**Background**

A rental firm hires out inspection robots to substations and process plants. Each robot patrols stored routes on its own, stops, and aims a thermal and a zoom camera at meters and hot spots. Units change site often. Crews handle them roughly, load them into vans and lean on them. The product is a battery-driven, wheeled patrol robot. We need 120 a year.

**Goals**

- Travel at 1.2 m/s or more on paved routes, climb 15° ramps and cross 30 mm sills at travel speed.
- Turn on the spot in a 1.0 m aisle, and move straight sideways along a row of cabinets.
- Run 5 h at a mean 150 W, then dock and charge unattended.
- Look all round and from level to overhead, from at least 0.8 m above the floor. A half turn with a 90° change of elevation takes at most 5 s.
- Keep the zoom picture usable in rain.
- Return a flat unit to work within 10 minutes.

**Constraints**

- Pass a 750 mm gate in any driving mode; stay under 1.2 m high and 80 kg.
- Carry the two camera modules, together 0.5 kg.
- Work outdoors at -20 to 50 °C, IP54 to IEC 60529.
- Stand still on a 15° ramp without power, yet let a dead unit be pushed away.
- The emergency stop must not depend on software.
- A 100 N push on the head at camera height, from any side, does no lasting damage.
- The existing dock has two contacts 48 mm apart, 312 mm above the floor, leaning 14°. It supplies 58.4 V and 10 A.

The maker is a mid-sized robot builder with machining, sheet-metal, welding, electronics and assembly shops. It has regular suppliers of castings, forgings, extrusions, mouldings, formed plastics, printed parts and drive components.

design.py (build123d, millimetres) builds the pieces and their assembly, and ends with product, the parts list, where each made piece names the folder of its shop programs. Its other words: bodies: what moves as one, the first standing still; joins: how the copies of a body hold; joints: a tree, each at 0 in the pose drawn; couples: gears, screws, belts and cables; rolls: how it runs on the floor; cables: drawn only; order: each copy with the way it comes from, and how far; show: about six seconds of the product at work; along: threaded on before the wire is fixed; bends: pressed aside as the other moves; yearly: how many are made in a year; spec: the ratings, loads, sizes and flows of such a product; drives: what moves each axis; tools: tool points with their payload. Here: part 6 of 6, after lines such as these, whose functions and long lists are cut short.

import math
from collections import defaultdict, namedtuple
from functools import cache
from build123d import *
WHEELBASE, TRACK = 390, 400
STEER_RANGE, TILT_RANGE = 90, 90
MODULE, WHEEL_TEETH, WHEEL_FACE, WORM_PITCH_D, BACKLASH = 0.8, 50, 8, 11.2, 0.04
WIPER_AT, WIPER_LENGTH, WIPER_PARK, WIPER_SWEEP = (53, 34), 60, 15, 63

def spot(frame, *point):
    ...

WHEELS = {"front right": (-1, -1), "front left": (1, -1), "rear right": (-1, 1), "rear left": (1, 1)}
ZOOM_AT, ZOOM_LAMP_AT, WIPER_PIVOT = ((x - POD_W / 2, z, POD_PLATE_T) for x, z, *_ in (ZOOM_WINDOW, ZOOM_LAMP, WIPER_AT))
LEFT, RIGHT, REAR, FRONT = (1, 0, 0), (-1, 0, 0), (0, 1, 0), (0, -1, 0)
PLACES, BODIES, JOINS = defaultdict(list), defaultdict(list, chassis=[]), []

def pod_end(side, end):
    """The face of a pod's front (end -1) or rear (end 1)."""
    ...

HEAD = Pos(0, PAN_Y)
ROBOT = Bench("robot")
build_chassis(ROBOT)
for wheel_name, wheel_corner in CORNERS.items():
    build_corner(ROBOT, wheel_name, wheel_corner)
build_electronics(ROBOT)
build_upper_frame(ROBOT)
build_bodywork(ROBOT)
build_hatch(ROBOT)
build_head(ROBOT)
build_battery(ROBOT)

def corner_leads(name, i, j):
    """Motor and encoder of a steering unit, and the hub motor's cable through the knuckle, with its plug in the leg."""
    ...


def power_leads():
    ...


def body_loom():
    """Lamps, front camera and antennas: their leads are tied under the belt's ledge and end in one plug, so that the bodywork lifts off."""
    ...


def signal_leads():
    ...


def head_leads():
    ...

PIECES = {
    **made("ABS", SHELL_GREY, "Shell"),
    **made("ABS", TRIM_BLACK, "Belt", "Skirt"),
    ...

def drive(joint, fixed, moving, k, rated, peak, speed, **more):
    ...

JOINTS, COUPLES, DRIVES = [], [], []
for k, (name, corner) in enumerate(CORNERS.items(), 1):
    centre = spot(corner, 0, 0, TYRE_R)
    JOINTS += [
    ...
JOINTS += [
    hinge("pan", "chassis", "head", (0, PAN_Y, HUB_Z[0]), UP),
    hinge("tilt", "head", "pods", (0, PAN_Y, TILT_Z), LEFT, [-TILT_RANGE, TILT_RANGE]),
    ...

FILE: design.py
for k, (name, speed) in enumerate((("pan", 60), ("tilt", 30)), 1):
    COUPLES.append({"follows": f"{name} worm", "drive": name, "ratio": WHEEL_TEETH, "between": [f"Worm-{k}", f"Worm wheel-{3 - k}"]})
    DRIVES.append(drive(name, "Stepper", "Stepper shaft", k, 2, 2.6, speed))
DRIVES.append(drive("wiper", "Wiper motor", "Wiper shaft", 1, 0.08, 0.2, 120))


def steered(angle):
    return {f"{name} steering": angle for name in WHEELS}


SPIN_ANGLE = round(math.degrees(math.atan2(WHEELBASE, TRACK)), 1)  # all four axles point at the robot's middle

product = {
    "name": "Wheeled inspection patrol robot",
    "yearly": 120,
    "pieces": PIECES,
    "bodies": dict(BODIES),
    # Sealant closes the shell's foot at its corners, the bumper's windows, the chassis' seams and the wheel covers' spigots,
    # and beds the head's floor on hub and gear case and the head plate on the neck; it is not drawn
    "joins": JOINS,
    "joints": JOINTS,
    "couples": COUPLES,
    "drives": DRIVES,
    "bends": [["Wiper blade-1", "Zoom window-1"], ["Wiper blade-1", "Zoom plate-1"]],
    "rolls": {"along": list(FRONT), "wheels": [[f"{name} wheel", f"Tyre-{k}"] for k, name in enumerate(WHEELS, 1)]},
    "tools": [{"on": "Zoom plate-1", "at": list(spot(HEAD * pod_end(1, -1), *ZOOM_AT)), "payload_kg": 0.5}],
    # Rails
    #   51.2 V, 40 A: battery (with its own fuse), main switch, fuse block (6 mm2). All returns meet on the negative bar, which is never switched.
    #     The bus reaches 58.4 V on charge and 60 V under the chopper; fuses, switches and contacts on it are rated 80 V.
    #   Charge, 58.4 V, 10 A: socket and dock, each through a diode and a fuse of 15 A in the charge guard, to the battery's charge poles (1.5 mm2), with the main switch on or off.
    #     Under 5 C the battery leads this current into its heater first.
    #   51.2 V switched, 32 A peak: fuse 30 A, contactor, four drivers (2.5 mm2 each), and the chopper, which takes braking energy when the battery can't.
    #   24 V, 4.8 A peak: fuse 5 A, converter, control board; from there two rails, each by a fuse of 2 A, up the neck to the head socket, and through the slip ring to the head board.
    #   12 V, 4 A: fuse 5 A, converter, computer, which feeds router, lidar (blue leads), both depth cameras and the inertial unit (USB).
    #   25.6 V, 2.6 A: release battery, kept full from the 24 V converter; it feeds the brakes alone.
    # Loads
    #   Hub motors, 15 A peak: the wheel driver at their end. One torsion cable of 8 runs down each knuckle, with a plug in the leg:
    #     3 x 1.5 mm2 for the phases, 2 x 0.25 for the brake, 5 x 0.08 for the Hall sensors and 4 x 0.08 for the encoder's reader.
    #   Steering motors, 7 A peak, and their encoder readers: the steering driver at their end; black and grey cable.
    #   Brakes, 4 x 0.6 A to lift, half of that to stay off: control board, by the grey CAN cable to the wheel drivers' brake terminals.
    #   Contactor coil, headlights and fans: one output each on the control board, which also reads the contactor's mirror contact.
    #     Both fans draw filtered air in through the belly and over the drivers; it leaves through the grilles.
    #   Stop button: yellow cable to the control board. One contact feeds the contactor's coil and the head's motor rail, the other the brakes.
    #   Brake release switch: while its key is held, the brakes hang on the release battery and the contactor's coil is cut, so that a dead robot can be pushed.
    #   Pan and tilt steppers, 0.8 A, and their readers: the head board; grey leads through the gear case. Wiper: its 5 V comes off the motor rail; red lead.
    #   Cameras: 24 V from the head board, black leads through the tilt shaft. Pod lamps: the cameras' outputs, red leads.
    # Data
    #   CAN: computer, control board, drivers and, in the head's black cable, head board. The battery has a grey lead to the computer.
    #   Pictures: a blue lead from each camera to the slip ring, and four pairs down the neck to the router.
    # The small plugs and the ties that bind the leads into looms are not drawn
    "cables": power_leads() + signal_leads() + body_loom() + [c for name, (i, j) in WHEELS.items() for c in corner_leads(name, i, j)] + head_leads(),
    "order": ROBOT.steps,
    "show": [
        {"move": {"roll": 500, "pan": -35}, "light": True, "seconds": 1.5},
        {"move": {"pan": -80, "tilt": -45, "wiper": -WIPER_SWEEP}, "seconds": 1},
        {"move": {"pan": 70, "tilt": 30, "wiper": 0}, "seconds": 1.5},
        {"move": {f"{name} steering": i * j * SPIN_ANGLE for name, (i, j) in WHEELS.items()}, "seconds": 0.7},
        {"move": {**steered(STEER_RANGE), "pan": 0, "tilt": 0}, "seconds": 1},
        {"move": steered(0), "seconds": 1},
        {"move": {"roll": 900}, "seconds": 1},
    ],
    "spec": {"grams": 60000, "size": [526, 752, 959], "volts": 51.2, "watts": 150, "run_hours": 5, "ip": 54, "use": "outdoor", "celsius": [-20, 50], "hot": {"Battery-1": 25}},
}
